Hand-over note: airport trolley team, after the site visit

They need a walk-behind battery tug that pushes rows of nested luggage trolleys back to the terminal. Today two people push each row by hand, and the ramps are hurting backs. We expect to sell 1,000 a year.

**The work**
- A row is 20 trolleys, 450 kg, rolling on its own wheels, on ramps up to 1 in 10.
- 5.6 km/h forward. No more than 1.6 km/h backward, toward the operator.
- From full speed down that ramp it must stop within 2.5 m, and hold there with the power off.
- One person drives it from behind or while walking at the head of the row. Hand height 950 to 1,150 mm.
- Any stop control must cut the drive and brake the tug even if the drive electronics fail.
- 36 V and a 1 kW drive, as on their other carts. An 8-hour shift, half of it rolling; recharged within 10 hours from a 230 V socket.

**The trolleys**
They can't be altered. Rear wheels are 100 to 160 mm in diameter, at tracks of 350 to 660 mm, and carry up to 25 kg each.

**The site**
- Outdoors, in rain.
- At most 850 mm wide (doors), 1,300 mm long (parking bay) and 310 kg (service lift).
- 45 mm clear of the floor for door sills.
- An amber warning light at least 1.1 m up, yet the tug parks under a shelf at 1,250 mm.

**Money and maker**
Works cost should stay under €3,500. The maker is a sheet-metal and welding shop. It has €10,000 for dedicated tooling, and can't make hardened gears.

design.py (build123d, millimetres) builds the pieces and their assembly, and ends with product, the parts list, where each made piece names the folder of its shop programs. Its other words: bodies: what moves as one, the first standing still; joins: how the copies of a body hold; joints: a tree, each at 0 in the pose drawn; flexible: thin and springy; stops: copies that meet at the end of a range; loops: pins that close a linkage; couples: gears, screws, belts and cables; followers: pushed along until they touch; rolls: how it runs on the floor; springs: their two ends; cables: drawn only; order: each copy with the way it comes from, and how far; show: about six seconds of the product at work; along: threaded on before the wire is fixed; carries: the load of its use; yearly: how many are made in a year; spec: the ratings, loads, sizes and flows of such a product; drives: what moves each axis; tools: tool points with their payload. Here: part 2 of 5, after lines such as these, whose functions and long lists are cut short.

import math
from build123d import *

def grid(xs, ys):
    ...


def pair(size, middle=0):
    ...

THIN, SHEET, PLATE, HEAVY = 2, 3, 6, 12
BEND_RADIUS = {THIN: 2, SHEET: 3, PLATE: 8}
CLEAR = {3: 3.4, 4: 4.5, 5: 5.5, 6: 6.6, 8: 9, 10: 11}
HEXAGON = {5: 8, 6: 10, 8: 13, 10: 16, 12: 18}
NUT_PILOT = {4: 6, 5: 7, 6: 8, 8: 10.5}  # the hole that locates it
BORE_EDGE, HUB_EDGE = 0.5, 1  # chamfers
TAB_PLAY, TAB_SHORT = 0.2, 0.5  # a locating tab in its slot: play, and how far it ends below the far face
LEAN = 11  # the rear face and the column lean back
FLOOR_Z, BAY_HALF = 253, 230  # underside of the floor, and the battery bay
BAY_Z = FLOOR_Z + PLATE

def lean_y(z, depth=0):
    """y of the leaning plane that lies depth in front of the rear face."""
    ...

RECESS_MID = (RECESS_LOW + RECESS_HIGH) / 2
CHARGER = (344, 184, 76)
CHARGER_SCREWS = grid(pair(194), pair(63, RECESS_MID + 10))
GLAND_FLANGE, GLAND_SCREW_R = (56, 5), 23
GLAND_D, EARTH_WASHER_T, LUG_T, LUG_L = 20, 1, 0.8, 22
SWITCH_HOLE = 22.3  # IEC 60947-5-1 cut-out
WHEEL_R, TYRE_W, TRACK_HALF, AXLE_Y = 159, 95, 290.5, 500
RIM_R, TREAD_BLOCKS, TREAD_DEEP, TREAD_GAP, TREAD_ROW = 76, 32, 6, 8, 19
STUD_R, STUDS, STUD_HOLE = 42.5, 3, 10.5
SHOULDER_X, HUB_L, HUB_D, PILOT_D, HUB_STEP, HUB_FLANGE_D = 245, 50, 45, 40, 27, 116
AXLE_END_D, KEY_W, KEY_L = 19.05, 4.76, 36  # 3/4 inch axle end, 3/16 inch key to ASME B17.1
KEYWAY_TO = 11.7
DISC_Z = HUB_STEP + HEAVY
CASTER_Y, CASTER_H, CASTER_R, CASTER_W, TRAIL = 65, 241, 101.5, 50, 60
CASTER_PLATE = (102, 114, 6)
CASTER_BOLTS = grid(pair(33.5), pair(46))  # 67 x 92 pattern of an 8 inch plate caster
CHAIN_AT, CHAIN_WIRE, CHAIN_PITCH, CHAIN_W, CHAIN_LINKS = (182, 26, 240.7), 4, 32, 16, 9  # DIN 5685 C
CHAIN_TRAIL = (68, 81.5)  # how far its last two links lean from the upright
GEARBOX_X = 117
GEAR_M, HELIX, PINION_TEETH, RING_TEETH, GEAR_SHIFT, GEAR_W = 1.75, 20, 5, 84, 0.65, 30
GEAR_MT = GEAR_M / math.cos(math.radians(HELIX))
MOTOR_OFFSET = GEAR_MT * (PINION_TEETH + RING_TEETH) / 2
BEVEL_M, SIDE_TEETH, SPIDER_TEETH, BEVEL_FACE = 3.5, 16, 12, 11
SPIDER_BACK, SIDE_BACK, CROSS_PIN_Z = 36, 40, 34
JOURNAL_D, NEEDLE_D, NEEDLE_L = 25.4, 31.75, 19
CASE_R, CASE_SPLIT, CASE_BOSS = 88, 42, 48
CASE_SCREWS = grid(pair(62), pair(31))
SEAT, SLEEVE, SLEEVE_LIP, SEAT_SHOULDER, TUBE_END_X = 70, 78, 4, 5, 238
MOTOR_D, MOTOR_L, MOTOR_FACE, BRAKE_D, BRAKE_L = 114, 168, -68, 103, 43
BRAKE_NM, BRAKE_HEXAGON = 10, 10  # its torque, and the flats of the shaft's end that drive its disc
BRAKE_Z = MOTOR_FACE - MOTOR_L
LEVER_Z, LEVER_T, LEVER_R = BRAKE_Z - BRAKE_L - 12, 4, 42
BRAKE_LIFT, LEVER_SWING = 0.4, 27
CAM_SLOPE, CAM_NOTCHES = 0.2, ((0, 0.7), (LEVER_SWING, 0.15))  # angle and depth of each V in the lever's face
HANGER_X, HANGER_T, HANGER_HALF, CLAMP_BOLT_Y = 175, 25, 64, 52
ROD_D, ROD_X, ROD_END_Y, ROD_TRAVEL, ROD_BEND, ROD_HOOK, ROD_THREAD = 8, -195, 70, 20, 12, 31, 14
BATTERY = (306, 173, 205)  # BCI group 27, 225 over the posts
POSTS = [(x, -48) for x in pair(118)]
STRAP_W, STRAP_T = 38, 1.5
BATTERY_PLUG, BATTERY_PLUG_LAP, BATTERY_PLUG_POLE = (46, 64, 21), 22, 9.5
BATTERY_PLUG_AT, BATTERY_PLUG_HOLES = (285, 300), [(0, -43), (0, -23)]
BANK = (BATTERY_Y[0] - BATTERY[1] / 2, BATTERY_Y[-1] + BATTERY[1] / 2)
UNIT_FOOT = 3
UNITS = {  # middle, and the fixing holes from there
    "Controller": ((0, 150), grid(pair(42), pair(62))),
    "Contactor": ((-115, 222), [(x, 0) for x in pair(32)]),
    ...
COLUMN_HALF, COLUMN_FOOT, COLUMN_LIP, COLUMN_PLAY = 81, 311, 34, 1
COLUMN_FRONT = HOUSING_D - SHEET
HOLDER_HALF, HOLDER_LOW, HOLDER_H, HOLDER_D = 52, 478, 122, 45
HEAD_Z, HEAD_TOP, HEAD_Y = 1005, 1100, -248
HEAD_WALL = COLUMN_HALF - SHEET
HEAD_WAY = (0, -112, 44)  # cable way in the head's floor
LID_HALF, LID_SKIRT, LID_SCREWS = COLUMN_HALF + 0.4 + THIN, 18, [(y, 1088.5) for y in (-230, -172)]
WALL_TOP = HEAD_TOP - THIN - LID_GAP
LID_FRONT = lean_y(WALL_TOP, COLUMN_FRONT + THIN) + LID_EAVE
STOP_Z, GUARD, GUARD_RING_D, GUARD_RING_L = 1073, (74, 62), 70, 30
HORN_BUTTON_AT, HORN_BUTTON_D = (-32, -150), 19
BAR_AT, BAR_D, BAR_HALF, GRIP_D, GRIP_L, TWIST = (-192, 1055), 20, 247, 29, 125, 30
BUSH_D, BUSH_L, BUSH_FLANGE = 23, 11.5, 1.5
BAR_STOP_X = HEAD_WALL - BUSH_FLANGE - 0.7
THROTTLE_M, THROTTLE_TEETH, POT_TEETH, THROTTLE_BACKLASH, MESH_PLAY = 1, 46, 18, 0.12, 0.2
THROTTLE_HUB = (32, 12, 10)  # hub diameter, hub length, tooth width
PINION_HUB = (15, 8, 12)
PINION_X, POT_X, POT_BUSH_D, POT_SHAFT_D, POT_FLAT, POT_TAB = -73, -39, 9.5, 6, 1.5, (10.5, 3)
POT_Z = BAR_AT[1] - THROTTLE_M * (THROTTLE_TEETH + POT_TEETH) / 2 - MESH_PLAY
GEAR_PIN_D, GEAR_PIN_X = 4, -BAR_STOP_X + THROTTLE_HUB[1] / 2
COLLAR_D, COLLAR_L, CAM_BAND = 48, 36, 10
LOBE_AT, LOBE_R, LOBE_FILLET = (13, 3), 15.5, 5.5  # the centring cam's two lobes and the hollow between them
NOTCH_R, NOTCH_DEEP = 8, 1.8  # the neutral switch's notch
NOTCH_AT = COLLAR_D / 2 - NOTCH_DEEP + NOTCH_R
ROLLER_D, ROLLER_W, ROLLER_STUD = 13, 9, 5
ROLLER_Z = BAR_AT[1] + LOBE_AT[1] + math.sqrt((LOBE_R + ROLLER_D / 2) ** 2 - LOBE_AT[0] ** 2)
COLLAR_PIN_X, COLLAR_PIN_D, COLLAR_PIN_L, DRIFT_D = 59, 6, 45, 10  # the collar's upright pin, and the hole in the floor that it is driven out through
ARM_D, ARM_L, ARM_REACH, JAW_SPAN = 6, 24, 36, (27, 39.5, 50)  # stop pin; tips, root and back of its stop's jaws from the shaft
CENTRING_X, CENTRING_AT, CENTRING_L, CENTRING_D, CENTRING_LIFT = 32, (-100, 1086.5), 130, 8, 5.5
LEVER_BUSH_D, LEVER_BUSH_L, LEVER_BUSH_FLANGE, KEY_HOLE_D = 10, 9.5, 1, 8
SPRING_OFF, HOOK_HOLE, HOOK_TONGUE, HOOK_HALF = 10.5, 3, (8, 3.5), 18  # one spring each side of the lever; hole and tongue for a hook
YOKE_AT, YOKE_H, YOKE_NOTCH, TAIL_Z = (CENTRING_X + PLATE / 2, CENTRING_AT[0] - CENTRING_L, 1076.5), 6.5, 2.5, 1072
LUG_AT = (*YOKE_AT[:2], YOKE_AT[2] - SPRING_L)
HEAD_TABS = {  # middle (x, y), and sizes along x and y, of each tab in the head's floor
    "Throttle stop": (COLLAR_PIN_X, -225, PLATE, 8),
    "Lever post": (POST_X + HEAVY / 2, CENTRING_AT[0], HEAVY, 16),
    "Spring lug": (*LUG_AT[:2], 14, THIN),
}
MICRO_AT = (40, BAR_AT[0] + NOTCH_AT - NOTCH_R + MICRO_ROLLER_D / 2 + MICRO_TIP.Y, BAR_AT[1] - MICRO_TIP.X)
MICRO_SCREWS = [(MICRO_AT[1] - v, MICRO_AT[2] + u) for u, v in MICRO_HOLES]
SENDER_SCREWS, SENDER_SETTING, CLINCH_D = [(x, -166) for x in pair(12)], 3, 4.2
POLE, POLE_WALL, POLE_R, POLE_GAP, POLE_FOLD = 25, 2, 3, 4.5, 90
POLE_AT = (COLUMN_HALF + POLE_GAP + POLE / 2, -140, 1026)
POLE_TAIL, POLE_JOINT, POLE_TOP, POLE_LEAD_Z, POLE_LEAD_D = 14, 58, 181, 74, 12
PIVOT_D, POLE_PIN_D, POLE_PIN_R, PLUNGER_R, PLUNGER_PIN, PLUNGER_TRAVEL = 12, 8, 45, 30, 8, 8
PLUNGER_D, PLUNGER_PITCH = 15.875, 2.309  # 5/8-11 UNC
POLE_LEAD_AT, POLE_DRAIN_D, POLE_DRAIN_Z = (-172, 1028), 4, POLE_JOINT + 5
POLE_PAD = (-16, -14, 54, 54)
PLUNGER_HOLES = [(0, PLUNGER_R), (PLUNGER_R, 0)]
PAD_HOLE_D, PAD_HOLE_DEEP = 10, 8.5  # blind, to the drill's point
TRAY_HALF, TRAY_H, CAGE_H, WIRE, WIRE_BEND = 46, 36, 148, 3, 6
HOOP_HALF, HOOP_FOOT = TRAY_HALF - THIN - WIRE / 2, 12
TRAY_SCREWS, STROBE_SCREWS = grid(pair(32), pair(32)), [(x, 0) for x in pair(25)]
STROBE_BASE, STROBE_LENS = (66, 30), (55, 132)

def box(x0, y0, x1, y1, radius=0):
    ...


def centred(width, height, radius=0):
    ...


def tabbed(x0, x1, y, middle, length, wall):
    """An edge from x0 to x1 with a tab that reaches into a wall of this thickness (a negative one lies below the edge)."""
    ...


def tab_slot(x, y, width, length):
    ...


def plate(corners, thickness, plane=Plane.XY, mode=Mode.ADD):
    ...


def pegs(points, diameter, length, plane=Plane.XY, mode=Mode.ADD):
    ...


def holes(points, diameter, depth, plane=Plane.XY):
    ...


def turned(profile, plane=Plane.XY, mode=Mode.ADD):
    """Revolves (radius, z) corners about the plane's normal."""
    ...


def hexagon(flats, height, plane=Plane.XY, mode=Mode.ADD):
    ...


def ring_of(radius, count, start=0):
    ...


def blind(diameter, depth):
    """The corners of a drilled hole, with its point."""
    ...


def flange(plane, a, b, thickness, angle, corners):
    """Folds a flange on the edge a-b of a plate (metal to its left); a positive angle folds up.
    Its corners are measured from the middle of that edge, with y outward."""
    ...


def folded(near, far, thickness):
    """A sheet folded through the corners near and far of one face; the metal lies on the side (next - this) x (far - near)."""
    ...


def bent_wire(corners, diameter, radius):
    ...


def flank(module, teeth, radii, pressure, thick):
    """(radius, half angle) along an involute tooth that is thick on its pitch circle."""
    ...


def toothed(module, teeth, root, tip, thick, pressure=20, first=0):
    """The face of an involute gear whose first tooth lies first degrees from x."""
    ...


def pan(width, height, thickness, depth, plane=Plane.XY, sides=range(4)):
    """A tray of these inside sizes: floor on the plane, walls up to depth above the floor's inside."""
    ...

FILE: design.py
def make_remote_holder():
    """A pocket on the column's rear, open at the top."""
    with BuildPart() as holder:
        pan(2 * (HOLDER_HALF - THIN), HOLDER_H, THIN, HOLDER_D - THIN, Plane((0, HOLDER_H / 2, HOLDER_D), (-1, 0, 0), (0, 0, -1)), (0, 1, 3))
    return holder.part


def make_head():
    """Its rear corners are seam-welded, and its walls end level in the lid's seal."""
    turn = BEND_RADIUS[SHEET] + SHEET
    half, rear, front = COLUMN_HALF - turn, HEAD_Y + turn, lean_y(HEAD_Z + turn, COLUMN_FRONT)
    floor, wall, height = Plane.XY.offset(HEAD_Z), Plane.YZ.offset(HEAD_WALL), WALL_TOP - HEAD_Z - turn
    run = (front - rear) / 2
    side = [(-run, 0), (-run - turn, SHEET), (-run - turn, height), (run - height * math.tan(math.radians(LEAN)), height), (run, 0)]
    back = [(half, 0), (HEAD_WALL - 0.5, SHEET), (HEAD_WALL - 0.5, height)]
    pivot = POLE_AT[1:]
    with BuildPart() as head:
        plate(box(-half, rear, half, front), SHEET, floor)
        flange(floor, (-half, front), (-half, rear), SHEET, 90, side)
        flange(floor, (half, rear), (half, front), SHEET, 90, [(-y, z) for y, z in side])
        flange(floor, (-half, rear), (half, rear), SHEET, 90, back + [(-x, z) for x, z in reversed(back)])
        holes([HEAD_WAY[:2]], HEAD_WAY[2], SHEET, floor)
        holes(SENDER_SCREWS, 4, SHEET, floor)
        holes([(COLLAR_PIN_X, BAR_AT[0])], DRIFT_D, SHEET, floor)  # also drains the head, behind the column
        for tab in HEAD_TABS.values():
            plate(tab_slot(*tab), SHEET, floor, Mode.SUBTRACT)
        holes([CENTRING_AT], KEY_HOLE_D, SHEET, Plane.YZ.offset(-COLUMN_HALF))  # for the lever screw's key; the lid's skirt covers it
        holes([(0, STOP_Z)], SWITCH_HOLE, SHEET, Plane.XZ.offset(-HEAD_Y - SHEET))
        holes([BAR_AT], BUSH_D, 2 * COLUMN_HALF, Plane.YZ.offset(-COLUMN_HALF))
        holes(LID_SCREWS, NUT_PILOT[4], 2 * COLUMN_HALF, Plane.YZ.offset(-COLUMN_HALF))
        holes([pivot], 10.2, SHEET, wall)
        holes([(pivot[0] + y, pivot[1] + z) for y, z in PLUNGER_HOLES], PLUNGER_PIN + 0.3, SHEET, wall)
        holes([POLE_LEAD_AT], POLE_LEAD_D, SHEET, wall)
        with BuildSketch(wall):  # ends the pole's travel both ways
            SlotArc(Edge.make_circle(POLE_PIN_R, Plane(pivot), 90 - POLE_FOLD, 90), POLE_PIN_D + 0.5)
        extrude(amount=SHEET, mode=Mode.SUBTRACT)
    return head.part


def make_pole_pad():
    """Backs the head's wall at the light pole, and holds its pivot. Welded all round, it shuts the plunger's holes and the arc slot against rain."""
    with BuildPart() as pad:
        plate(box(*POLE_PAD, 5), HEAVY)
        holes([(0, 0)], 10, HEAVY)
        for x, y in PLUNGER_HOLES:
            turned([(0, 0), (PAD_HOLE_D / 2, 0), *blind(PAD_HOLE_D, PAD_HOLE_DEEP)], Plane((x, y, HEAVY), z_dir=(0, 0, -1)), Mode.SUBTRACT)
    return pad.part


def make_head_lid():
    half = LID_HALF
    section = [(half, HEAD_TOP - LID_SKIRT), (half, HEAD_TOP), (-half, HEAD_TOP), (-half, HEAD_TOP - LID_SKIRT)]
    with BuildPart() as lid:
        folded([(x, HEAD_Y, z) for x, z in section], [(x, LID_FRONT, z) for x, z in section], THIN)
        holes(LID_SCREWS, CLEAR[4], 2 * half, Plane.YZ.offset(-half))
        holes([HORN_BUTTON_AT], HORN_BUTTON_D + 0.3, THIN, Plane.XY.offset(HEAD_TOP - THIN))
    return lid.part


def make_guard_plate():
    top = HEAD_TOP - THIN - STOP_Z
    with BuildPart() as guard:
        plate(box(-GUARD[0] / 2, top - GUARD[1], GUARD[0] / 2, top, 4), THIN)
        holes([(0, 0)], SWITCH_HOLE, THIN)
    return guard.part


def make_guard_ring():
    with BuildPart() as ring:
        pegs([(0, 0)], GUARD_RING_D, GUARD_RING_L)
        holes([(0, 0)], GUARD_RING_D - 2 * THIN, GUARD_RING_L)
    return ring.part


# Throttle; its stop, post and lug stand in slots of the head's floor, and are welded from below
def head_foot(name, origin, y0, y1):
    """The lower edge of a plate that is drawn about origin (y, z)."""
    _, y, _, length = HEAD_TABS[name]
    return tabbed(y0, y1, HEAD_Z + SHEET - origin[1], y - origin[0], length, -SHEET)


def make_sender_bracket():
    """Carries potentiometer and neutral switch, and is fitted with both on it; its slots set the switch to the collar."""
    turn, floor = BEND_RADIUS[THIN] + THIN, Plane.XY.offset(HEAD_Z + SHEET)
    left, right, (y0, y1), (y2, y3) = POT_X - THIN + turn, MICRO_AT[0] - turn, pair(17, BAR_AT[0]), pair(12, MICRO_AT[1])
    wall = lambda half, top: [(half, 0), (half, top - HEAD_Z - SHEET - turn, 4), (-half, top - HEAD_Z - SHEET - turn, 4), (-half, 0)]
    pot_wall = Plane.YZ.offset(POT_X - THIN)
    with BuildPart() as bracket:
        plate([(left, y0), (right - 12, y0, 6), (right - 12, y2, 3), (right, y2), (right, y3), (left + 12, y3, 6), (left + 12, y1, 3), (left, y1)], THIN, floor)
        flange(floor, (left, y1), (left, y0), THIN, 90, wall((y1 - y0) / 2, POT_Z + 12))
        flange(floor, (right, y2), (right, y3), THIN, 90, wall((y3 - y2) / 2, MICRO_AT[2] + 17))
        holes([(BAR_AT[0], POT_Z)], POT_BUSH_D + 0.1, THIN, pot_wall)
        holes([(BAR_AT[0] - POT_TAB[0], POT_Z)], POT_TAB[1] + 0.1, THIN, pot_wall)
        holes(MICRO_SCREWS, CLINCH_D, THIN, Plane.YZ.offset(MICRO_AT[0] - THIN))
        with BuildSketch(floor), Locations(*SENDER_SCREWS):
            SlotCenterToCenter(SENDER_SETTING, CLEAR[4], rotation=90)
        extrude(amount=THIN, mode=Mode.SUBTRACT)
    return bracket.part


def make_throttle_stop():
    """The collar's stop pin swings between its two jaws; drawn about the shaft."""
    twist, (tip, root, back) = math.radians(TWIST), JAW_SPAN
    jaw = lambda y: y * math.tan(twist) + (ARM_D / 2 + 0.05) / math.cos(twist)
    top = jaw(root) + 8
    with BuildPart() as stop:
        plate([*head_foot("Throttle stop", BAR_AT, -back, -tip), (-tip, -jaw(tip)), (-root, -jaw(root), 2), (-root, jaw(root), 2), (-tip, jaw(tip)), (-tip, top, 3), (-back, top, 6)], PLATE)
    return stop.part


def make_centring_lever():
    """Two springs pull its roller down between the collar's two lobes, which holds the grips at neutral; a twist either way lifts it. Their yoke is welded into the step at its tail."""
    y, z = BAR_AT[0] - CENTRING_AT[0], ROLLER_Z - CENTRING_AT[1]
    top, seat, tail = (height - CENTRING_AT[1] for height in (YOKE_AT[2] + YOKE_H, YOKE_AT[2] + YOKE_NOTCH, TAIL_Z))
    step, end = THIN / 2 - CENTRING_L, -CENTRING_L - 5
    with BuildPart() as lever:
        plate([(9, -9, 8), (9, 9, 8), (-14, 9, 20), (y, top, 20), (step, top), (step, seat), (end, seat, 1), (end, tail, 2), (y - 14, tail, 6),
               (y - 7, z - 7, 6), (y + 7, z - 7, 6), (-14, -9, 20)], PLATE)
        holes([(0, 0)], LEVER_BUSH_D, PLATE)
        holes([(y, z)], ROLLER_STUD, PLATE)
    return lever.part


def make_lever_post():
    with BuildPart() as post:
        plate([*head_foot("Lever post", CENTRING_AT, -14, 14), (14, 10, 8), (-14, 10, 8)], HEAVY)
        holes([(0, 0)], 6, HEAVY)
    return post.part


def hook_plate(back):
    """From its back edge to two tongues, each with a hole for a spring's hook; the hooks bear at y = 0."""
    width, height = HOOK_TONGUE
    tongues = [c for x in pair(-SPRING_OFF) for c in ((x + width / 2, 0), (x + width / 2, height, 2), (x - width / 2, height, 2), (x - width / 2, 0))]
    plate([*back, (HOOK_HALF, 0, 1), *tongues, (-HOOK_HALF, 0, 1)], THIN, Plane.XY.offset(-THIN / 2))
    holes(grid(pair(SPRING_OFF), [-HOOK_HOLE / 2]), HOOK_HOLE, THIN, Plane.XY.offset(-THIN / 2))


def make_spring_lug():
    with BuildPart() as lug:
        hook_plate(tabbed(-HOOK_HALF, HOOK_HALF, HEAD_Z + SHEET - LUG_AT[2], 0, HEAD_TABS["Spring lug"][2], -SHEET))
    return lug.part


def make_spring_yoke():
    """Its notch sits astride the lever's tail."""
    half = (PLATE + TAB_PLAY) / 2
    with BuildPart() as yoke:
        hook_plate([(-HOOK_HALF, -YOKE_H, 2), (HOOK_HALF, -YOKE_H, 2)])
        plate(box(-half, -YOKE_NOTCH, half, 0), THIN, Plane.XY.offset(-THIN / 2), Mode.SUBTRACT)
    return yoke.part


def make_throttle_shaft():
    with BuildPart() as shaft:
        pegs([(0, 0)], BAR_D, 2 * BAR_HALF, Plane.YZ.offset(-BAR_HALF))
        chamfer(shaft.edges().filter_by(GeomType.CIRCLE), HUB_EDGE)
        holes([(GEAR_PIN_X, 0)], GEAR_PIN_D, BAR_D, Plane.XY.offset(-BAR_D / 2))
        holes([(COLLAR_PIN_X, 0)], COLLAR_PIN_D, BAR_D, Plane.XY.offset(-BAR_D / 2))
    return shaft.part


BAR_BORE = BAR_D + 0.1
COLLAR_PIN_Z = COLLAR_PIN_X - BAR_STOP_X + COLLAR_L


def make_throttle_collar():
    """One end is a heart cam for the centring roller; the notch beside it frees the neutral switch within 7 degrees of neutral.
    Its upright pin is open to a punch from above; the stop pin sits in its rear wall alone, and comes out with it."""
    with BuildPart() as collar:
        turned(box(BAR_BORE / 2, 0, COLLAR_D / 2, COLLAR_L))
        chamfer(collar.edges().filter_by(GeomType.CIRCLE), BORE_EDGE)
        with BuildSketch() as hollow:
            Polygon(*box(-LOBE_AT[0] - 7, LOBE_AT[1], LOBE_AT[0] + 7, COLLAR_D), align=None)
            with Locations(*[(x, LOBE_AT[1]) for x in pair(LOBE_AT[0])]):
                Circle(LOBE_R, mode=Mode.SUBTRACT)
            fillet(hollow.vertices().sort_by(Axis.Y)[0], LOBE_FILLET)
        extrude(amount=CAM_BAND, mode=Mode.SUBTRACT)
        holes([(NOTCH_AT, 0)], 2 * NOTCH_R, CAM_BAND)
        holes([(0, COLLAR_PIN_Z)], COLLAR_PIN_D, COLLAR_D, Plane.XZ.offset(-COLLAR_D / 2))
        holes([(0, COLLAR_PIN_Z)], ARM_D, COLLAR_D / 2, Plane.YZ.offset(-COLLAR_D / 2))
    return collar.part


def spur_gear(teeth, hub, bore, first=0):
    diameter, length, width = hub
    pitch = THROTTLE_M * teeth / 2
    face = toothed(THROTTLE_M, teeth, pitch - 1.25 * THROTTLE_M, pitch + THROTTLE_M, math.pi * THROTTLE_M / 2 - THROTTLE_BACKLASH, first=first)
    extrude(face.moved(Location((0, 0, length))), width, dir=(0, 0, 1))
    pegs([(0, 0)], diameter, length)
    holes([(0, 0)], bore, length + width)


def make_throttle_gear():
    diameter, length, _ = THROTTLE_HUB
    with BuildPart() as gear:
        spur_gear(THROTTLE_TEETH, THROTTLE_HUB, BAR_BORE)
        holes([(0, length / 2)], GEAR_PIN_D, diameter, Plane.YZ.offset(-diameter / 2))
    return gear.part


def make_potentiometer_pinion():
    diameter, length, _ = PINION_HUB
    with BuildPart() as pinion:
        spur_gear(POT_TEETH, PINION_HUB, POT_SHAFT_D)
        holes([(0, length / 2)], 3, diameter / 2, Plane.YZ)
    return pinion.part


# Light pole and beacon cage
def make_pole_foot():
    across = Plane.YZ.offset(-POLE / 2)
    with BuildPart() as foot:
        plate(centred(POLE, POLE), POLE_TAIL + POLE_JOINT, Plane.XY.offset(-POLE_TAIL))
        holes([(0, 0)], PIVOT_D, POLE, across)
        holes([(0, POLE_PIN_R)], POLE_PIN_D, POLE, across)
        holes([(0, PLUNGER_R)], PLUNGER_D, POLE, across)
    return foot.part


def make_pole_tube():
    bore, start = POLE - 2 * POLE_WALL, Plane.XY.offset(POLE_JOINT)
    with BuildPart() as tube:
        plate(centred(POLE, POLE, POLE_R), POLE_TOP - POLE_JOINT, start)
        plate(centred(bore, bore, POLE_R - POLE_WALL), POLE_TOP - POLE_JOINT, start, Mode.SUBTRACT)
        holes([(0, POLE_LEAD_Z)], POLE_LEAD_D, POLE / 2, Plane.XZ)
        holes([(0, POLE_DRAIN_Z)], POLE_DRAIN_D, POLE / 2, Plane.XZ.offset(-POLE / 2))
    return tube.part


def make_pole_plate():
    with BuildPart() as top:
        plate(centred(2 * TRAY_HALF - 4, 2 * TRAY_HALF - 4, 4), SHEET)
        holes(TRAY_SCREWS + STROBE_SCREWS, CLEAR[4], SHEET)
        holes([(0, 0)], 14, SHEET)
    return top.part


def make_cage_tray():
    inside = 2 * (TRAY_HALF - THIN)
    with BuildPart() as tray:
        pan(inside, inside, THIN, TRAY_H - THIN)
        holes([(0, 0)], STROBE_BASE[0] + 1, THIN)
        holes(TRAY_SCREWS, NUT_PILOT[4], THIN)
    return tray.part


HOOP_TOP = CAGE_H - HOOP_FOOT - WIRE / 2
HOOP_PATH = [(-HOOP_HALF, 0, 0), (-HOOP_HALF, 0, HOOP_TOP), (HOOP_HALF, 0, HOOP_TOP), (HOOP_HALF, 0, 0)]
RING_HALF = HOOP_HALF + WIRE
RING_PATH = [(0.3, RING_HALF, 0), (RING_HALF, RING_HALF, 0), (RING_HALF, -RING_HALF, 0), (-RING_HALF, -RING_HALF, 0), (-RING_HALF, RING_HALF, 0), (-0.3, RING_HALF, 0)]


def make_cage_hoop():
    with BuildPart() as hoop:
        bent_wire(HOOP_PATH, WIRE, WIRE_BEND)
    return hoop.part


def make_cage_ring():
    with BuildPart() as ring:
        bent_wire(RING_PATH, WIRE, WIRE_BEND)
    return ring.part


# Bought: the transaxle with its motor and brake, about the axle with z to the right
def tube(bore, outside, z0, z1, plane=Plane.XY, mode=Mode.ADD):
    turned(box(bore / 2, min(z0, z1), outside / 2, max(z0, z1)), plane, mode)


def sleeve(bore, outside, length):
    with BuildPart() as ring:
        tube(bore, outside, 0, length)
    return ring.part


PINION_AXIS = Plane((-MOTOR_OFFSET, 0, 0))
RIGHT_END, LEFT_END = TUBE_END_X - GEARBOX_X, -TUBE_END_X - GEARBOX_X
PINION_BEARING, MOTOR_BEARING, PINION_BEARING_Z = (12, 28, 8), (12, 32, 10), GEAR_W / 2 + 3
PINION_ROOT, PINION_TIP, GEAR_CLEAR, RING_BUSH_D = 3.85, 6.85, 0.45, 23
SHIELD_T, CAN_T, ARMATURE_D, ARMATURE_L, COMMUTATOR_D = 14, 4.5, 80, 84, 40
CORE_Z, BRUSH_Z = MOTOR_FACE - SHIELD_T - 14, BRAKE_Z + SHIELD_T + 14
MOTOR_POSTS = (BRUSH_Z + 16, BRUSH_Z)
MOTOR_POLES, MAGNET_GAP = [45 + 90 * k for k in range(4)], 15  # a magnet and a brush at each angle
COUPLING_HEXAGON, COUPLING_FLOAT = 10, 0.5  # flats of the two shaft ends in the coupling, and its play toward each shoulder
PINION_END, ROTOR_END, PINION_SHOULDER, ROTOR_SHOULDER = -50, -51, -37.5, -64.5
BRAKE_SPRINGS = ring_of(15, 6)  # 400 N in all


def axle_seat(side):
    """The square that takes the axle's torque, with the shoulder that locates it sideways."""
    face = Plane((0, 0, side * (HANGER_X - SLEEVE_LIP) - GEARBOX_X), (1, 0, 0), (0, 0, side))
    plate(centred(SEAT, SEAT, 4), SLEEVE_LIP + HANGER_T + 3, face)
    plate(centred(SLEEVE + 4, SLEEVE + 4, 8), SEAT_SHOULDER, face.offset(-SEAT_SHOULDER))
    holes(grid(pair(23), pair(23)), 16, SLEEVE_LIP + HANGER_T + 3, face)


def gear_case(x0, x1):
    """The slice of the whole gear case between x0 and x1. Its room runs straight out to the cover, where the gears go in."""
    walls, rooms = [(CASE_BOSS, 40), (33, 54), (24, CASE_R)], [(SIDE_BACK + 0.1, 33.5), (27, 48), (17, CASE_R - 6)]  # half width, radius
    with BuildPart() as case:
        plate([(-MOTOR_OFFSET - 25, -45, 20), (-35, -80), (-35, 80), (-MOTOR_OFFSET - 25, 45, 20)], 48, Plane.XY.offset(-24))
        for half, radius in walls:
            tube(0, 2 * radius, -half, half)
            plate(box(0, -radius, CASE_SPLIT, radius), 2 * half, Plane.XY.offset(-half))
        plate(centred(2 * CASE_R, 2 * CASE_BOSS, 4), 15, Plane.YZ.offset(CASE_SPLIT - 8))
        tube(0, 42, CASE_BOSS, RIGHT_END)
        tube(0, 52, -CASE_BOSS, -62)
        turned([(0, 32), (19, 32, 3), (19, 20), (22, 20), (22, MOTOR_FACE + 8), (52, MOTOR_FACE + 8), (52, MOTOR_FACE), (0, MOTOR_FACE)], PINION_AXIS)
        axle_seat(1)
        for half, radius in rooms:
            tube(0, 2 * radius, -half, half, mode=Mode.SUBTRACT)
            plate(box(0, -radius, CASE_SPLIT + 1, radius), 2 * half, Plane.XY.offset(-half), Mode.SUBTRACT)
        tube(0, NEEDLE_D, -CASE_BOSS, RIGHT_END, mode=Mode.SUBTRACT)
        tube(0, 42, -CASE_BOSS, -62, mode=Mode.SUBTRACT)
        seat, far = PINION_BEARING[1] / 2, PINION_BEARING_Z + PINION_BEARING[2]
        turned([(0, far + 2), (12, far + 2), (12, far), (seat, far), (seat, -far), (seat + 0.7, -far), (seat + 0.7, -far - 1.3), (seat, -far - 1.3), (seat, MOTOR_FACE), (0, MOTOR_FACE)],
               PINION_AXIS, Mode.SUBTRACT)
        holes(CASE_SCREWS, 6, 8, Plane.YZ.offset(CASE_SPLIT - 8))
        holes(CASE_SCREWS, CLEAR[6] if x0 > 0 else 6, 7, Plane.YZ.offset(CASE_SPLIT))
        plate(box(x0, -100, x1, 100), 400, Plane.XY.offset(-200), Mode.INTERSECT)
    return case.part


def make_gear_case():
    return gear_case(-150, CASE_SPLIT)


def make_case_gasket():
    return gear_case(CASE_SPLIT, CASE_SPLIT + 1)


def make_case_cover():
    return gear_case(CASE_SPLIT + 1, 100)


def make_axle_tube():
    with BuildPart() as axle_tube:
        tube(0, 42, LEFT_END, -CASE_BOSS)
        axle_seat(-1)
        tube(0, NEEDLE_D, LEFT_END, -CASE_BOSS, mode=Mode.SUBTRACT)
    return axle_tube.part


def make_seat_sleeve():
    """Its lip lies between the seat's shoulder and the hanger."""
    length, inner = SLEEVE_LIP + HANGER_T + 3, Plane.XY.offset(-SLEEVE_LIP)
    with BuildPart() as rubber:
        plate(centred(SLEEVE + 1, SLEEVE + 1, 5), length, inner)
        plate(box(-SLEEVE / 2 - 6, -SLEEVE / 2, SLEEVE / 2 + 6, SLEEVE / 2 + 6, 4), SLEEVE_LIP, inner)
        plate(centred(SEAT, SEAT, 4), length, inner, Mode.SUBTRACT)
    return rubber.part


def make_needle_bearing():
    with BuildPart() as cup:
        bore, outer = JOURNAL_D / 2, NEEDLE_D / 2
        turned([(bore, 0), (outer, 0), (outer, NEEDLE_L), (bore, NEEDLE_L), (bore, NEEDLE_L - 1.5), (outer - 1, NEEDLE_L - 1.5), (outer - 1, 1.5), (bore, 1.5)])
        pegs(ring_of(bore + 1.2, 16), 2.4, NEEDLE_L - 3, Plane.XY.offset(1.5))
    return cup.part


def lip_seal(shaft, outside, width):
    """Drawn free: its lip reaches into the shaft and its rubber jacket into the bore."""
    section = (outside - shaft) / 2
    shape = [(-0.09, 1.2), (0.05, 0), (0.35, 0), (0.4, width - 2.5), (0.7, width - 2.5), (0.7, 0), (1.025, 0), (1.025, width), (0.15, width), (0.1, 3)]
    with BuildPart() as seal:
        turned([(shaft / 2 + share * section, z) for share, z in shape])
    return seal.part


def bearing_outer(bore, outside, width):
    """Outer ring and balls of a deep-groove ball bearing."""
    middle, ball = (bore + outside) / 4, (outside - bore) * 0.14
    with BuildPart() as outer:
        tube(2 * middle + 1.3 * ball, outside, 0, width)
        with Locations(*[(x, y, width / 2) for x, y in ring_of(middle, 7, 10)]):
            Sphere(ball)
    return outer.part


def bearing_inner(bore, outside, width):
    middle, ball = (bore + outside) / 4, (outside - bore) * 0.14
    with BuildPart() as inner:
        tube(bore, 2 * middle - 1.3 * ball, 0, width)
        with Locations((0, 0, width / 2)):
            Torus(middle, ball + 0.02, mode=Mode.SUBTRACT)
    return inner.part


def helical(teeth, shift, root, tip, hand, first, width=GEAR_W):
    thick = math.pi * GEAR_MT / 2 + 2 * shift * GEAR_M * math.tan(math.radians(25)) - 0.1
    twist = hand * math.degrees(width * math.tan(math.radians(HELIX)) / (GEAR_MT * teeth / 2))
    face = toothed(GEAR_MT, teeth, root, tip, thick, 25, first - twist / 2).moved(Location((0, 0, -width / 2)))
    add(Solid.extrude_linear_with_rotation(face, (0, 0, -width / 2), (0, 0, width), twist))


def make_drive_pinion():
    """Its teeth end in a full shoulder at each bearing."""
    half, journal = GEAR_W / 2 + 1, PINION_BEARING[0] / 2
    with BuildPart() as pinion:
        helical(PINION_TEETH, GEAR_SHIFT, PINION_ROOT, PINION_TIP, -1, 0, 2 * half)
        for way, end in ((1, PINION_BEARING_Z + PINION_BEARING[2]), (-1, -PINION_SHOULDER)):
            turned([(r, way * z) for r, z in ((0, half), (7.4, half), (7.4, PINION_BEARING_Z), (journal, PINION_BEARING_Z), (journal, end), (0, end))])
        hexagon(COUPLING_HEXAGON, PINION_SHOULDER - PINION_END, Plane.XY.offset(PINION_END))
    return pinion.part


def make_ring_gear():
    """Its web is the differential's cage."""
    with BuildPart() as ring:
        helical(RING_TEETH, -GEAR_SHIFT, MOTOR_OFFSET - PINION_TIP - GEAR_CLEAR, MOTOR_OFFSET - PINION_ROOT - GEAR_CLEAR, 1, 180 / RING_TEETH)
        for way in (-1, 1):
            tube(0, 126, way * 11, way * GEAR_W, mode=Mode.SUBTRACT)
            plate(box(-26, way * 17, 26, way * (SPIDER_BACK + 0.1), 2), GEAR_W, Plane.XY.offset(-GEAR_W / 2), Mode.SUBTRACT)
            tube(0, 12, 13, 50, Plane((0, 0, 0), z_dir=(0, way, 0)), Mode.SUBTRACT)
        holes([(x, 0) for x in pair(44)], 22, GEAR_W, Plane.XY.offset(-GEAR_W / 2))
        tube(0, RING_BUSH_D, -GEAR_W, GEAR_W, mode=Mode.SUBTRACT)
    return ring.part

def bevel_gear(teeth, mate, back, hub, bore, first):
    """A straight bevel gear with its apex at the origin."""
    cone = math.atan2(teeth, mate)
    pitch, outward = Vector(BEVEL_M * teeth / 2, 0, BEVEL_M * mate / 2), Vector(math.cos(cone), 0, -math.sin(cone))
    small, virtual = 1 - BEVEL_FACE / pitch.length, pitch.X / math.cos(cone)
    side = flank(BEVEL_M, teeth / math.cos(cone), [virtual + BEVEL_M * k for k in (-1.4, -0.6, -0.3, 0, 0.45, 0.85)], 25, math.pi * BEVEL_M / 2 - 0.3)
    heel = [pitch + outward * (r * math.cos(a) - virtual) + Vector(0, r * math.sin(a), 0) for r, a in side + [(r, -a) for r, a in reversed(side)]]
    tooth = Solid.make_loft([Wire.make_polygon([p * k for p in heel]) for k in (1, small)], ruled=True)
    root = pitch - outward * 1.15 * BEVEL_M
    toe, rim = root * (small - 0.02), root * 1.03
    turned([(bore / 2, toe.Z), (toe.X, toe.Z), (rim.X, rim.Z), (hub / 2, rim.Z + 2), (hub / 2, back), (bore / 2, back)])
    add([tooth.rotate(Axis.Z, first + 360 * k / teeth) for k in range(teeth)])


def make_side_gear():
    with BuildPart() as gear:
        bevel_gear(SIDE_TEETH, SPIDER_TEETH, SIDE_BACK, 44, JOURNAL_D - 0.02, 180 / SIDE_TEETH)
        holes([(0, CROSS_PIN_Z)], 8, 60, Plane.YZ.offset(-30))
    return gear.part


def make_spider_gear():
    with BuildPart() as gear:
        bevel_gear(SPIDER_TEETH, SIDE_TEETH, SPIDER_BACK, 30, 16, 0)
    return gear.part


def half_shaft(shoulder):
    r, end = JOURNAL_D / 2 - 0.01, AXLE_END_D / 2 - 0.015
    with BuildPart() as shaft:
        turned([(0, 0.5), (end, 0.5), (end, 11.2), (r, 11.2), (r, shoulder), (end, shoulder), (end, shoulder + HUB_L - 3), (end - 1, shoulder + HUB_L - 2),
                (6, shoulder + HUB_L - 2), (6, shoulder + HUB_L + 19), (5, shoulder + HUB_L + 20), (0, shoulder + HUB_L + 20)])
        holes([(0, CROSS_PIN_Z)], 8, 60, Plane.YZ.offset(-30))
        plate(centred(KEY_W, KEY_L, KEY_W / 2 - 0.1), 6, Plane((KEYWAY_TO - KEY_W - 0.15, 0, shoulder + HUB_L / 2), (0, 1, 0), (1, 0, 0)), Mode.SUBTRACT)
    return shaft.part


def make_axle_key():
    with BuildPart() as key:
        plate(centred(KEY_W - 0.02, KEY_L - 0.1, KEY_W / 2 - 0.1), KEY_W, Plane((KEYWAY_TO - KEY_W - 0.15, 0, HUB_L / 2), (0, 1, 0), (1, 0, 0)))
    return key.part


def make_coupling():
    """It slides onto the hexagons of motor shaft and pinion, and floats between their shoulders."""
    front, rear = PINION_SHOULDER - COUPLING_FLOAT, ROTOR_SHOULDER + COUPLING_FLOAT
    with BuildPart() as coupling:
        tube(0, 20, front, rear)
        hexagon(COUPLING_HEXAGON + 0.05, front - rear, Plane.XY.offset(rear), Mode.SUBTRACT)
    return coupling.part


def make_motor_frame():
    """Steel can with four magnets and four brush holders."""
    bore, front, rear = MOTOR_D - 2 * CAN_T, MOTOR_FACE - SHIELD_T, BRAKE_Z + SHIELD_T
    with BuildPart() as frame:
        tube(ARMATURE_D + 1.6, bore, CORE_Z, CORE_Z - ARMATURE_L)
        for gap in (centred(MAGNET_GAP, MOTOR_D), centred(MOTOR_D, MAGNET_GAP)):
            plate(gap, ARMATURE_L, Plane.XY.offset(CORE_Z - ARMATURE_L), Mode.SUBTRACT)
        tube(bore, MOTOR_D, front, rear)
        for angle in MOTOR_POLES:
            holder = Plane(Rot(0, 0, angle) * Plane((COMMUTATOR_D / 2 + 3, 0, BRUSH_Z), (0, 1, 0), (1, 0, 0)).location)
            pegs([(0, 0)], 22, MOTOR_D / 2 - COMMUTATOR_D / 2 - 1, holder)
            plate(centred(8, 14), 22, holder, Mode.SUBTRACT)
        pegs([(0, -z) for z in MOTOR_POSTS], 10, 12, Plane((0, MOTOR_D / 2 - 2, 0), (1, 0, 0), (0, 1, 0)))
    return frame.part


def make_motor_shield():
    seat = MOTOR_BEARING[1] / 2
    with BuildPart() as shield:
        turned([(11, 0), (MOTOR_D / 2, 0, 2), (MOTOR_D / 2, SHIELD_T), (MOTOR_D / 2 - 9, SHIELD_T), (MOTOR_D / 2 - 9, 6), (seat + 6, 6), (seat + 6, SHIELD_T),
                (seat, SHIELD_T), (seat, 4), (11, 4)])
    return shield.part


def make_motor_armature():
    front, rear, core = MOTOR_FACE - SHIELD_T, BRAKE_Z + SHIELD_T, CORE_Z - ARMATURE_L
    with BuildPart() as armature:
        turned([(0, ROTOR_SHOULDER), (6, ROTOR_SHOULDER), (6, front), (8, front), (8, CORE_Z + 11), (35, CORE_Z + 11, 8), (35, CORE_Z), (ARMATURE_D / 2, CORE_Z), (ARMATURE_D / 2, core),
                (35, core), (35, core - 11, 8), (COMMUTATOR_D / 2, core - 11), (COMMUTATOR_D / 2, BRUSH_Z - 10), (8, BRUSH_Z - 10), (8, rear), (6, rear),
                (6, BRAKE_Z), (0, BRAKE_Z)])
        hexagon(COUPLING_HEXAGON, ROTOR_END - ROTOR_SHOULDER, Plane.XY.offset(ROTOR_SHOULDER))
        hexagon(BRAKE_HEXAGON, 5, Plane.XY.offset(BRAKE_Z - 5))
        holes(ring_of(ARMATURE_D / 2 - 0.5, 16, 5), 4, ARMATURE_L, Plane.XY.offset(core))
    return armature.part


def make_motor_brush():
    with BuildPart() as brush:
        plate(centred(8, 14), 24.95, Plane((COMMUTATOR_D / 2 + 0.05, 0, BRUSH_Z), (0, 1, 0), (1, 0, 0)))
    return brush.part


# The brake's pieces run from the motor's free end outward. It is drawn applied; that its coil lifts the plate for driving is left out
PLATE_FACE, PLATE_BACK, POLE_FACE, SPRING_SEAT, STEM_D, RELEASE_PIN_D = 4.1, 9.1, 9.55, 31, 10, 4
BRAKE_DISC_D, BRAKE_ROOM_D, BRAKE_EARS, BRAKE_COIL, BRAKE_COIL_Z = 88, 92, 98, (44, 84), (11, 35)
LEVER_FACE = BRAKE_Z - LEVER_Z
RELEASE_PIN_Z = LEVER_FACE - BRAKE_LIFT + RELEASE_PIN_D / 2
LEVER_REST = math.degrees(math.atan2(ROD_TRAVEL / 2, LEVER_R))
BRAKE_PLUNGER = Plane((-3.5, 9.05, BRAKE_L + 3.5), (1, 0, 0), (0, 1, 0))


def make_brake_body():
    (inner, outer), floor, stem = (d / 2 for d in BRAKE_COIL), BRAKE_COIL_Z[1], STEM_D / 2 + 0.05
    with BuildPart() as body:
        turned([(BRAKE_D / 2, 0), (BRAKE_D / 2, BRAKE_L, 2), (stem, BRAKE_L), (stem, POLE_FACE), (inner, POLE_FACE), (inner, floor), (outer, floor), (outer, POLE_FACE),
                (BRAKE_ROOM_D / 2, POLE_FACE), (BRAKE_ROOM_D / 2, 0)])
        holes(BRAKE_SPRINGS, 7, SPRING_SEAT)
        plate(centred(BRAKE_EARS + 1, 10.1), POLE_FACE, mode=Mode.SUBTRACT)
    return body.part


def make_brake_disc():
    """Lined on both faces; it slides on the hexagon of the motor's shaft."""
    with BuildPart() as disc:
        pegs([(0, 0)], BRAKE_DISC_D, 4)
        hexagon(BRAKE_HEXAGON + 0.05, 4, mode=Mode.SUBTRACT)
    return disc.part


def make_brake_plate():
    """Two ears take the braking torque into the body; the stem reaches out through the lever."""
    rim = BRAKE_ROOM_D / 2 - 0.1
    with BuildPart() as disc:
        turned([(6.5, PLATE_FACE), (rim, PLATE_FACE), (rim, PLATE_BACK), (STEM_D / 2, PLATE_BACK), (STEM_D / 2, RELEASE_PIN_Z + 5), (0, RELEASE_PIN_Z + 5), (0, 5.5), (6.5, 5.5)])
        for way in (-1, 1):
            plate(box(way * (rim - 2), -5, way * BRAKE_EARS / 2, 5), PLATE_BACK - PLATE_FACE, Plane.XY.offset(PLATE_FACE))
        holes([(0, 0)], RELEASE_PIN_D, STEM_D, Plane((0, 0, RELEASE_PIN_Z), z_dir=Vector(1, 0, 0).rotate(Axis.Z, LEVER_REST)).offset(-STEM_D / 2))
    return disc.part


def make_brake_lever():
    """Turned, it lifts the stem's cross pin out of a deep V and into a shallow one, which latches it against the rod's spring; its hub presses the switch. The release rod hooks into the slot."""
    arm = Plane.XY.offset(LEVER_FACE - LEVER_T)
    with BuildPart() as lever:
        tube(0, 22, BRAKE_L + 0.03, LEVER_FACE - LEVER_T)
        plate(box(-12, 9, 12, 12), LEVER_FACE, Plane.XY.rotated((0, 0, -LEVER_REST)), Mode.SUBTRACT)
        plate([(-12, -12, 11), (LEVER_R + 14, -9, 8), (LEVER_R + 14, 9, 8), (-12, 12, 11)], LEVER_T, arm)
        for angle, deep in CAM_NOTCHES:
            plate([(-deep / CAM_SLOPE, LEVER_FACE), (0, LEVER_FACE - deep), (deep / CAM_SLOPE, LEVER_FACE)], 26, Plane.YZ.rotated((0, 0, angle)).offset(-13), Mode.SUBTRACT)
        holes([(0, 0)], STEM_D + 0.1, LEVER_FACE)
        with BuildSketch(arm), Locations((LEVER_R + 1, 0)):
            SlotCenterToCenter(8, ROD_D + 0.3)
        extrude(amount=LEVER_T, mode=Mode.SUBTRACT)
    return lever.part


def make_brake_switch():
    with BuildPart() as switch:
        plate(box(-14, 14, 14, 30, 2), 7, Plane.XY.offset(BRAKE_L))
        holes([(0, 0)], 3.05, 11, BRAKE_PLUNGER)
    return switch.part


# Bought: wheels and caster
TYRE_MID = TRACK_HALF - SHOULDER_X


def make_tyre():
    """Five staggered rows of knobs."""
    half, floor, (near, far) = TYRE_W / 2, WHEEL_R - TREAD_DEEP, (TREAD_ROW / 2, 3 * TREAD_ROW / 2)
    side = [(RIM_R, 35), (RIM_R + 11, 35), (RIM_R + 24, half, 14), (WHEEL_R - 7, half, 14), (WHEEL_R - 2, far + 2), (floor - 1, far + 1.5), (floor - 1, far - 1.5), (WHEEL_R - 1, far - 2),
            (WHEEL_R, near + 2), (floor, near + 1.5), (floor, near - 1.5), (WHEEL_R, near - 2)]
    with BuildPart() as tyre:
        turned([(c[0], TYRE_MID + way * c[1], *c[2:]) for way in (1, -1) for c in side[::way]])
        for row in range(-2, 3):
            shoulder = abs(row) == 2
            with Locations((0, 0, TYRE_MID + row * (TREAD_ROW + shoulder))), PolarLocations(WHEEL_R - 1, TREAD_BLOCKS, (row % 2 / 2 + 0.25) * 360 / TREAD_BLOCKS):
                Box(2 * TREAD_DEEP - 3 + 8 * shoulder, TREAD_GAP, TREAD_ROW + 4 * shoulder, mode=Mode.SUBTRACT)
    return tyre.part


def make_rim():
    side = [(RIM_R - 3, 38, 5), (RIM_R + 10, 38), (RIM_R + 10, 35), (RIM_R, 35)]
    with BuildPart() as rim:
        turned([(PILOT_D / 2 + 0.1, DISC_Z + PLATE), (RIM_R - 3, DISC_Z + PLATE, 6),
                *[(c[0], TYRE_MID + way * c[1], *c[2:]) for way in (1, -1) for c in side[::way]], (RIM_R - 3, DISC_Z, 6), (PILOT_D / 2 + 0.1, DISC_Z)])
        holes(ring_of(STUD_R, STUDS), CLEAR[10], PLATE, Plane.XY.offset(DISC_Z))
    return rim.part


def make_wheel_stud():
    knurl = STUD_HOLE / 2 + 0.04  # the knurl's crests stand 0.15 proud of the hole and cut into it; drawn plain
    with BuildPart() as stud:
        turned([(0, -4), (8, -4), (8, 0), (knurl, 0), (knurl, HEAVY - 2), (5, HEAVY - 1.5), (5, 31), (4.4, 32), (0, 32)])
    return stud.part


CASTER_AXLE = (-TRAIL, CASTER_R - CASTER_H)
FORK_HALF, FORK_T, CASTER_BEARING = 32, 6, (12, 32, 10)


def make_caster_plate():
    """Top plate with king pin and ball race."""
    width, length, thick = CASTER_PLATE
    with BuildPart() as top:
        plate(centred(width, length, 10), thick, Plane.XY.offset(-thick))
        turned([(0, -thick), (40, -thick), (40, -12, 2), (10, -12), (10, -26.1), (18, -26.1), (18, -31, 2), (0, -31)])
        with Locations(*[(x, y, -14) for x, y in ring_of(29, 16, 5)]):
            Sphere(4)
        holes(CASTER_BOLTS, CLEAR[10], thick, Plane.XY.offset(-thick))
    return top.part


def make_caster_fork():
    y, z = CASTER_AXLE
    with BuildPart() as fork:
        yoke = [(FORK_HALF, -26, 7), (FORK_HALF, -34), (FORK_HALF + FORK_T, -34), (FORK_HALF + FORK_T, -19, 13)]
        plate(yoke + [(-c[0], *c[1:]) for c in reversed(yoke)], 64, Plane.XZ.offset(-32))
        turned([(0, -15), (37, -15, 1.5), (37, -20, 2), (26, -23), (0, -23)])  # the race's cup
        for x in (-FORK_HALF - FORK_T, FORK_HALF):
            plate([(-32, -34), (y - 20, z + 4, 12), (y - 12, z - 20, 12), (y + 18, z - 18, 14), (32, -50, 30), (32, -34)], FORK_T, Plane.YZ.offset(x))
        with Locations((0, 0, -14)):
            Torus(29, 4.03, mode=Mode.SUBTRACT)
        tube(0, 20.1, -30, 0, mode=Mode.SUBTRACT)
        holes([CASTER_AXLE], 12, 100, Plane.YZ.offset(-50))
    return fork.part


def make_caster_axle():
    outside = FORK_HALF + FORK_T
    with BuildPart() as axle:
        tube(0, 12, -outside, outside + 13)
        hexagon(HEXAGON[12], 7.5, Plane.XY.offset(-outside - 7.5))
        hexagon(HEXAGON[12], 10, Plane.XY.offset(outside))
        for way in (-1, 1):
            tube(0, 17, way * (FORK_HALF - 3), way * FORK_HALF)
    return axle.part


def make_caster_centre():
    hub, seat = FORK_HALF - 3, CASTER_BEARING[1] / 2
    side = [(12, hub - 10), (seat, hub - 10), (seat, hub), (23, hub, 2), (26, 5, 4), (66, 5, 4), (70, 23), (76, 23)]
    with BuildPart() as centre:
        turned([(c[0], way * c[1], *c[2:]) for way in (1, -1) for c in side[::way]])
    return centre.part


def make_caster_tread():
    side = [(76, CASTER_W / 2), (CASTER_R - 5, CASTER_W / 2, 9), (CASTER_R, 7, 20)]
    with BuildPart() as tread:
        turned([(c[0], way * c[1], *c[2:]) for way in (1, -1) for c in side[::way]])
    return tread.part


def make_chain():
    """Hangs from its M6 screw at the origin; the last two links trail on the floor."""
    # Its links are loose, and are drawn as one stiff piece
    half, length = (CHAIN_W - CHAIN_WIRE) / 2, CHAIN_PITCH + CHAIN_WIRE
    with BuildPart() as link:
        with BuildLine(Plane.XZ) as path:
            Line((half, half - length / 2), (half, length / 2 - half))
            ThreePointArc((half, length / 2 - half), (0, length / 2), (-half, length / 2 - half))
            Line((-half, length / 2 - half), (-half, half - length / 2))
            ThreePointArc((-half, half - length / 2), (0, -length / 2), (half, half - length / 2))
        with BuildSketch(Plane((half, 0, half - length / 2))):
            Circle(CHAIN_WIRE / 2)
        sweep(path=path.wire())
    spans, wire, links = (length, CHAIN_PITCH - CHAIN_WIRE - 0.04), Vector(0, 0, 3 + CHAIN_WIRE / 2), []  # between the wires that lie along x
    for k, slant in enumerate([0] * (CHAIN_LINKS - len(CHAIN_TRAIL)) + list(CHAIN_TRAIL)):
        links.append(Location(wire, (-slant, 0, 0)) * Location((0, 0, -spans[k % 2] / 2), (0, 0, 90 * (k % 2))) * link.part.solid())
        wire += Vector(0, 0, -spans[k % 2]).rotate(Axis.X, -slant)
    return Part(links)


# Bought: supply and electrical units
POST_TOP = BATTERY[2] + 20


def make_battery():
    width, length, height = BATTERY
    with BuildPart() as battery:
        plate(centred(width - 4, length - 4, 6), height - 22)
        plate(centred(width, length, 6), 22, Plane.XY.offset(height - 22))
        holes(grid((-125, -75, -35, 35, 75, 125), [35]), 22, 1, Plane.XY.offset(height - 1))
        pegs(POSTS, 24, 6, Plane.XY.offset(height))
        pegs(POSTS, 8, POST_TOP - height, Plane.XY.offset(height))
        for x, y in POSTS:
            hexagon(HEXAGON[8], 7, Plane((x, y, height + 9)))
        for x in (-width / 2 - 6, width / 2):  # a carrying handle hangs folded at each end
            plate(box(-55, height - 60, 55, height - 8, 12), 6, Plane.YZ.offset(x))
            plate(box(-47, height - 48, 47, height - 16, 6), 6, Plane.YZ.offset(x), Mode.SUBTRACT)
    return battery.part


def make_terminal_boot():
    """Grips the post's collar; both leads leave along x."""
    with BuildPart() as boot:
        turned([(0, 0), (14.5, 0), (14.5, 25, 2), (0, 25)])
        plate(box(-10, 3, 10, 24.5, 4), 30, Plane.YZ)
        holes([(0, 0)], 23.6, 23)
        plate(box(-8, 5.5, 8, 22.5, 3), 30, Plane.YZ, Mode.SUBTRACT)
    return boot.part


def make_battery_plug():
    """Both halves are alike; they meet at the origin."""
    (width, length, height), lap = BATTERY_PLUG, BATTERY_PLUG_LAP / 2
    with BuildPart() as plug:
        plate([(lap - length, -height / 2, 2), (lap, -height / 2), (lap, 0), (-lap, 0), (-lap, height / 2), (lap - length, height / 2, 2)], width, Plane.YZ.offset(-width / 2))
        holes(BATTERY_PLUG_HOLES, CLEAR[5], height, Plane.XY.offset(-height / 2))
    return plug.part


def make_battery_strap():
    """One loop over the three batteries and under the floor, with its buckle. It is laid through the floor before the shroud goes on, and draws the bank together."""
    top, side = BAY_Z + BATTERY[2], Plane.YZ.offset(-STRAP_W / 2)
    with BuildPart() as strap:
        plate(box(BANK[0] - STRAP_T, FLOOR_Z - STRAP_T, BANK[1] + STRAP_T, top + STRAP_T, STRAP_T), STRAP_W, side)
        plate(box(BANK[0], FLOOR_Z, BANK[1], top), STRAP_W, side, Mode.SUBTRACT)
        plate(box(-24, 290, 24, 350, 5), 8, Plane.XY.offset(top + STRAP_T))
    return strap.part


def make_charger():
    width, height, depth = CHARGER
    with BuildPart() as charger:
        plate([(-height / 2 + 2, 0), (height / 2 - 2, 0), (height / 2 - 2, depth - 2, 10), (-height / 2 + 2, depth - 2, 10)], width - 24, Plane.YZ.offset(12 - width / 2))
        for y in (-76, -68, 52, 60, 68, 76):  # cooling ribs
            plate(box(y - 2, depth - 3, y + 2, depth), width - 24, Plane.YZ.offset(12 - width / 2))
        for x in (-width / 2, width / 2 - 12):  # end caps
            plate([(-height / 2, 0), (height / 2, 0), (height / 2, depth, 12), (-height / 2, depth, 12)], 12, Plane.YZ.offset(x))
        plate(box(-205, -62, 205, 86, 6), SHEET)
        holes([(x, y - RECESS_MID) for x, y in CHARGER_SCREWS], CLEAR[6], SHEET)
        pegs(grid([112], (-28, 0, 28)), 5, 1.5, Plane.XY.offset(depth - 2))  # a lamp for each bank
    return charger.part


TERMINALS = {  # diameter and height of each unit's terminals, and their places
    "Controller": (10, 38, [(x, 30) for x in (-36, -12, 12, 36)]),
    "Contactor": (10, 44, [(x, 0) for x in pair(13)]),
    "Main fuse holder": (10, 26, [(x, 0) for x in pair(26)]),
    "Horn": (5, 27, [(x, 14) for x in pair(7)]),
    "Receiver": (8, 28, [(x, 0) for x in (22, -6, -20)]),  # its plug, and the stop relay's two ends
    "Fuse block": (5, 20, grid(pair(17), (-15, 0, 15))),
    "Interlock relay": (5, 34, grid([-9], pair(9))),
}
CONTROLLER_PLUG, RELAY_PLUG, CONTACTOR_COIL = (0, -22, 34), (8, 0, 40), [(x, 18, 39) for x in pair(8)]


def footed(name, width, height):
    """Foot, fixing holes and terminals of a unit on the electronics plate."""
    diameter, top, places = TERMINALS[name]
    plate(centred(width, height, 4), UNIT_FOOT)
    holes(UNITS[name][1], CLEAR[4], UNIT_FOOT)
    pegs(places, diameter, top)


def make_controller():
    with BuildPart() as unit:
        footed("Controller", 100, 140)
        plate(centred(96, 108, 8), 28)
        plate(box(-22, CONTROLLER_PLUG[1] - 6, 22, CONTROLLER_PLUG[1] + 6, 1), CONTROLLER_PLUG[2])
    return unit.part


def make_contactor():
    with BuildPart() as unit:
        footed("Contactor", 78, 24)
        plate(centred(48, 48, 10), 34)
        pegs([p[:2] for p in CONTACTOR_COIL], 5, CONTACTOR_COIL[0][2])
    return unit.part


def make_main_fuse_holder():
    with BuildPart() as unit:
        footed("Main fuse holder", 76, 46)
        plate(centred(72, 20, 3), 14)
        plate(centred(30, 16, 2), 22)
    return unit.part


def make_horn():
    with BuildPart() as unit:
        footed("Horn", 84, 16)
        turned([(0, 0), (28, 0), (28, 14), (24, 22, 3), (8, 22), (6, 16), (0, 16)])
    return unit.part


def make_receiver():
    with BuildPart() as unit:
        footed("Receiver", 96, 20)
        plate(centred(72, 42, 4), 24)
    return unit.part


def make_fuse_block():
    with BuildPart() as unit:
        footed("Fuse block", 46, 74)
        plate(centred(44, 48, 2), 14)
        for y in (-15, 0, 15):
            plate(box(-9.5, y - 2.5, 9.5, y + 2.5), 26)
    return unit.part


def make_interlock_relay():
    with BuildPart() as unit:
        footed("Interlock relay", 16, 58)
        plate(centred(28, 34, 2), 29)
        plate(box(RELAY_PLUG[0] - 5, -12, RELAY_PLUG[0] + 5, 12, 2), RELAY_PLUG[2])  # the coil's shrouded mains plug
    return unit.part


def panel_body(thread, collar, collar_h, depth, back):
    """Collar in front of a panel at z = 0, and threaded body behind it."""
    turned([(0, collar_h), (collar / 2, collar_h, 1), (collar / 2, 0), (thread / 2, 0), (thread / 2, -14), (back / 2, -14), (back / 2, -depth), (0, -depth)])


def ring_nut(thread, flats, height):
    with BuildPart() as nut:
        hexagon(flats, height)
        tube(0, thread, 0, height, mode=Mode.SUBTRACT)
    return nut.part


STOP_RISE, STOP_TRAVEL, SWITCH_DEEP = 39, 5, 47


def make_stop_button_body():
    with BuildPart() as body:
        panel_body(22, 29.5, 11, SWITCH_DEEP, 21)
        tube(0, 18.2, 4, 11, mode=Mode.SUBTRACT)
        holes(grid(pair(5), pair(4)), 4, 3, Plane.XY.offset(-SWITCH_DEEP))
    return body.part


def make_stop_button():
    with BuildPart() as head:
        turned([(0, 4 + STOP_TRAVEL), (9, 4 + STOP_TRAVEL), (9, 20), (20, 20, 1.5), (20, STOP_RISE, 9), (0, STOP_RISE)])
    return head.part


def make_horn_button():
    with BuildPart() as button:
        panel_body(HORN_BUTTON_D, 24, 5, 26, 16)
        turned([(0, 5), (8, 5), (8, 8), (13, 8), (13, 14, 3), (0, 14)])
    return button.part


def make_key_switch():
    with BuildPart() as switch:
        panel_body(22, 29.5, 12, SWITCH_DEEP, 21)
        tube(0, 14.1, -6, 12, mode=Mode.SUBTRACT)
    return switch.part


def make_key():
    """Key in its plug, with the tag on its ring."""
    with BuildPart() as key:
        tube(0, 14, -6, 13)
        plate([(-4, 13), (4, 13), (11, 22, 3), (11, 40, 6), (-11, 40, 6), (-11, 22, 3)], 2.4, Plane.YZ.offset(-1.2))
        plate([(-2, -8), (2, -8), (2, -22), (12, -28, 4), (12, -60, 8), (-12, -60, 8), (-12, -28, 4), (-2, -22)], 3, Plane.XY.offset(30))
    return key.part


def make_cord_fitting():
    """A screw through its flange keeps it from turning."""
    rim, thick = GLAND_FLANGE[0] / 2, GLAND_FLANGE[1]
    with BuildPart() as fitting:
        turned([(4, -16), (GLAND_D / 2, -16), (GLAND_D / 2, 0), (rim, 0), (rim, thick, 1), (16, thick), (16, 24, 7), (4, 26)])
        hexagon(36, 8, Plane.XY.offset(thick))
        tube(0, 8, 0, 20, mode=Mode.SUBTRACT)
        holes([(0, GLAND_SCREW_R)], CLEAR[4], thick)
    return fitting.part


def make_earth_lug():
    with BuildPart() as lug:
        plate([(-6, -6, 5.9), (6, -6, 3), (9, -2.5), (LUG_L, -2.5), (LUG_L, 2.5), (9, 2.5), (6, 6, 3), (-6, 6, 5.9)], LUG_T)
        pegs([(0, 2.6)], 5, 10, Plane.YZ.offset(LUG_L - 10))
        holes([(0, 0)], 6.4, LUG_T)
    return lug.part
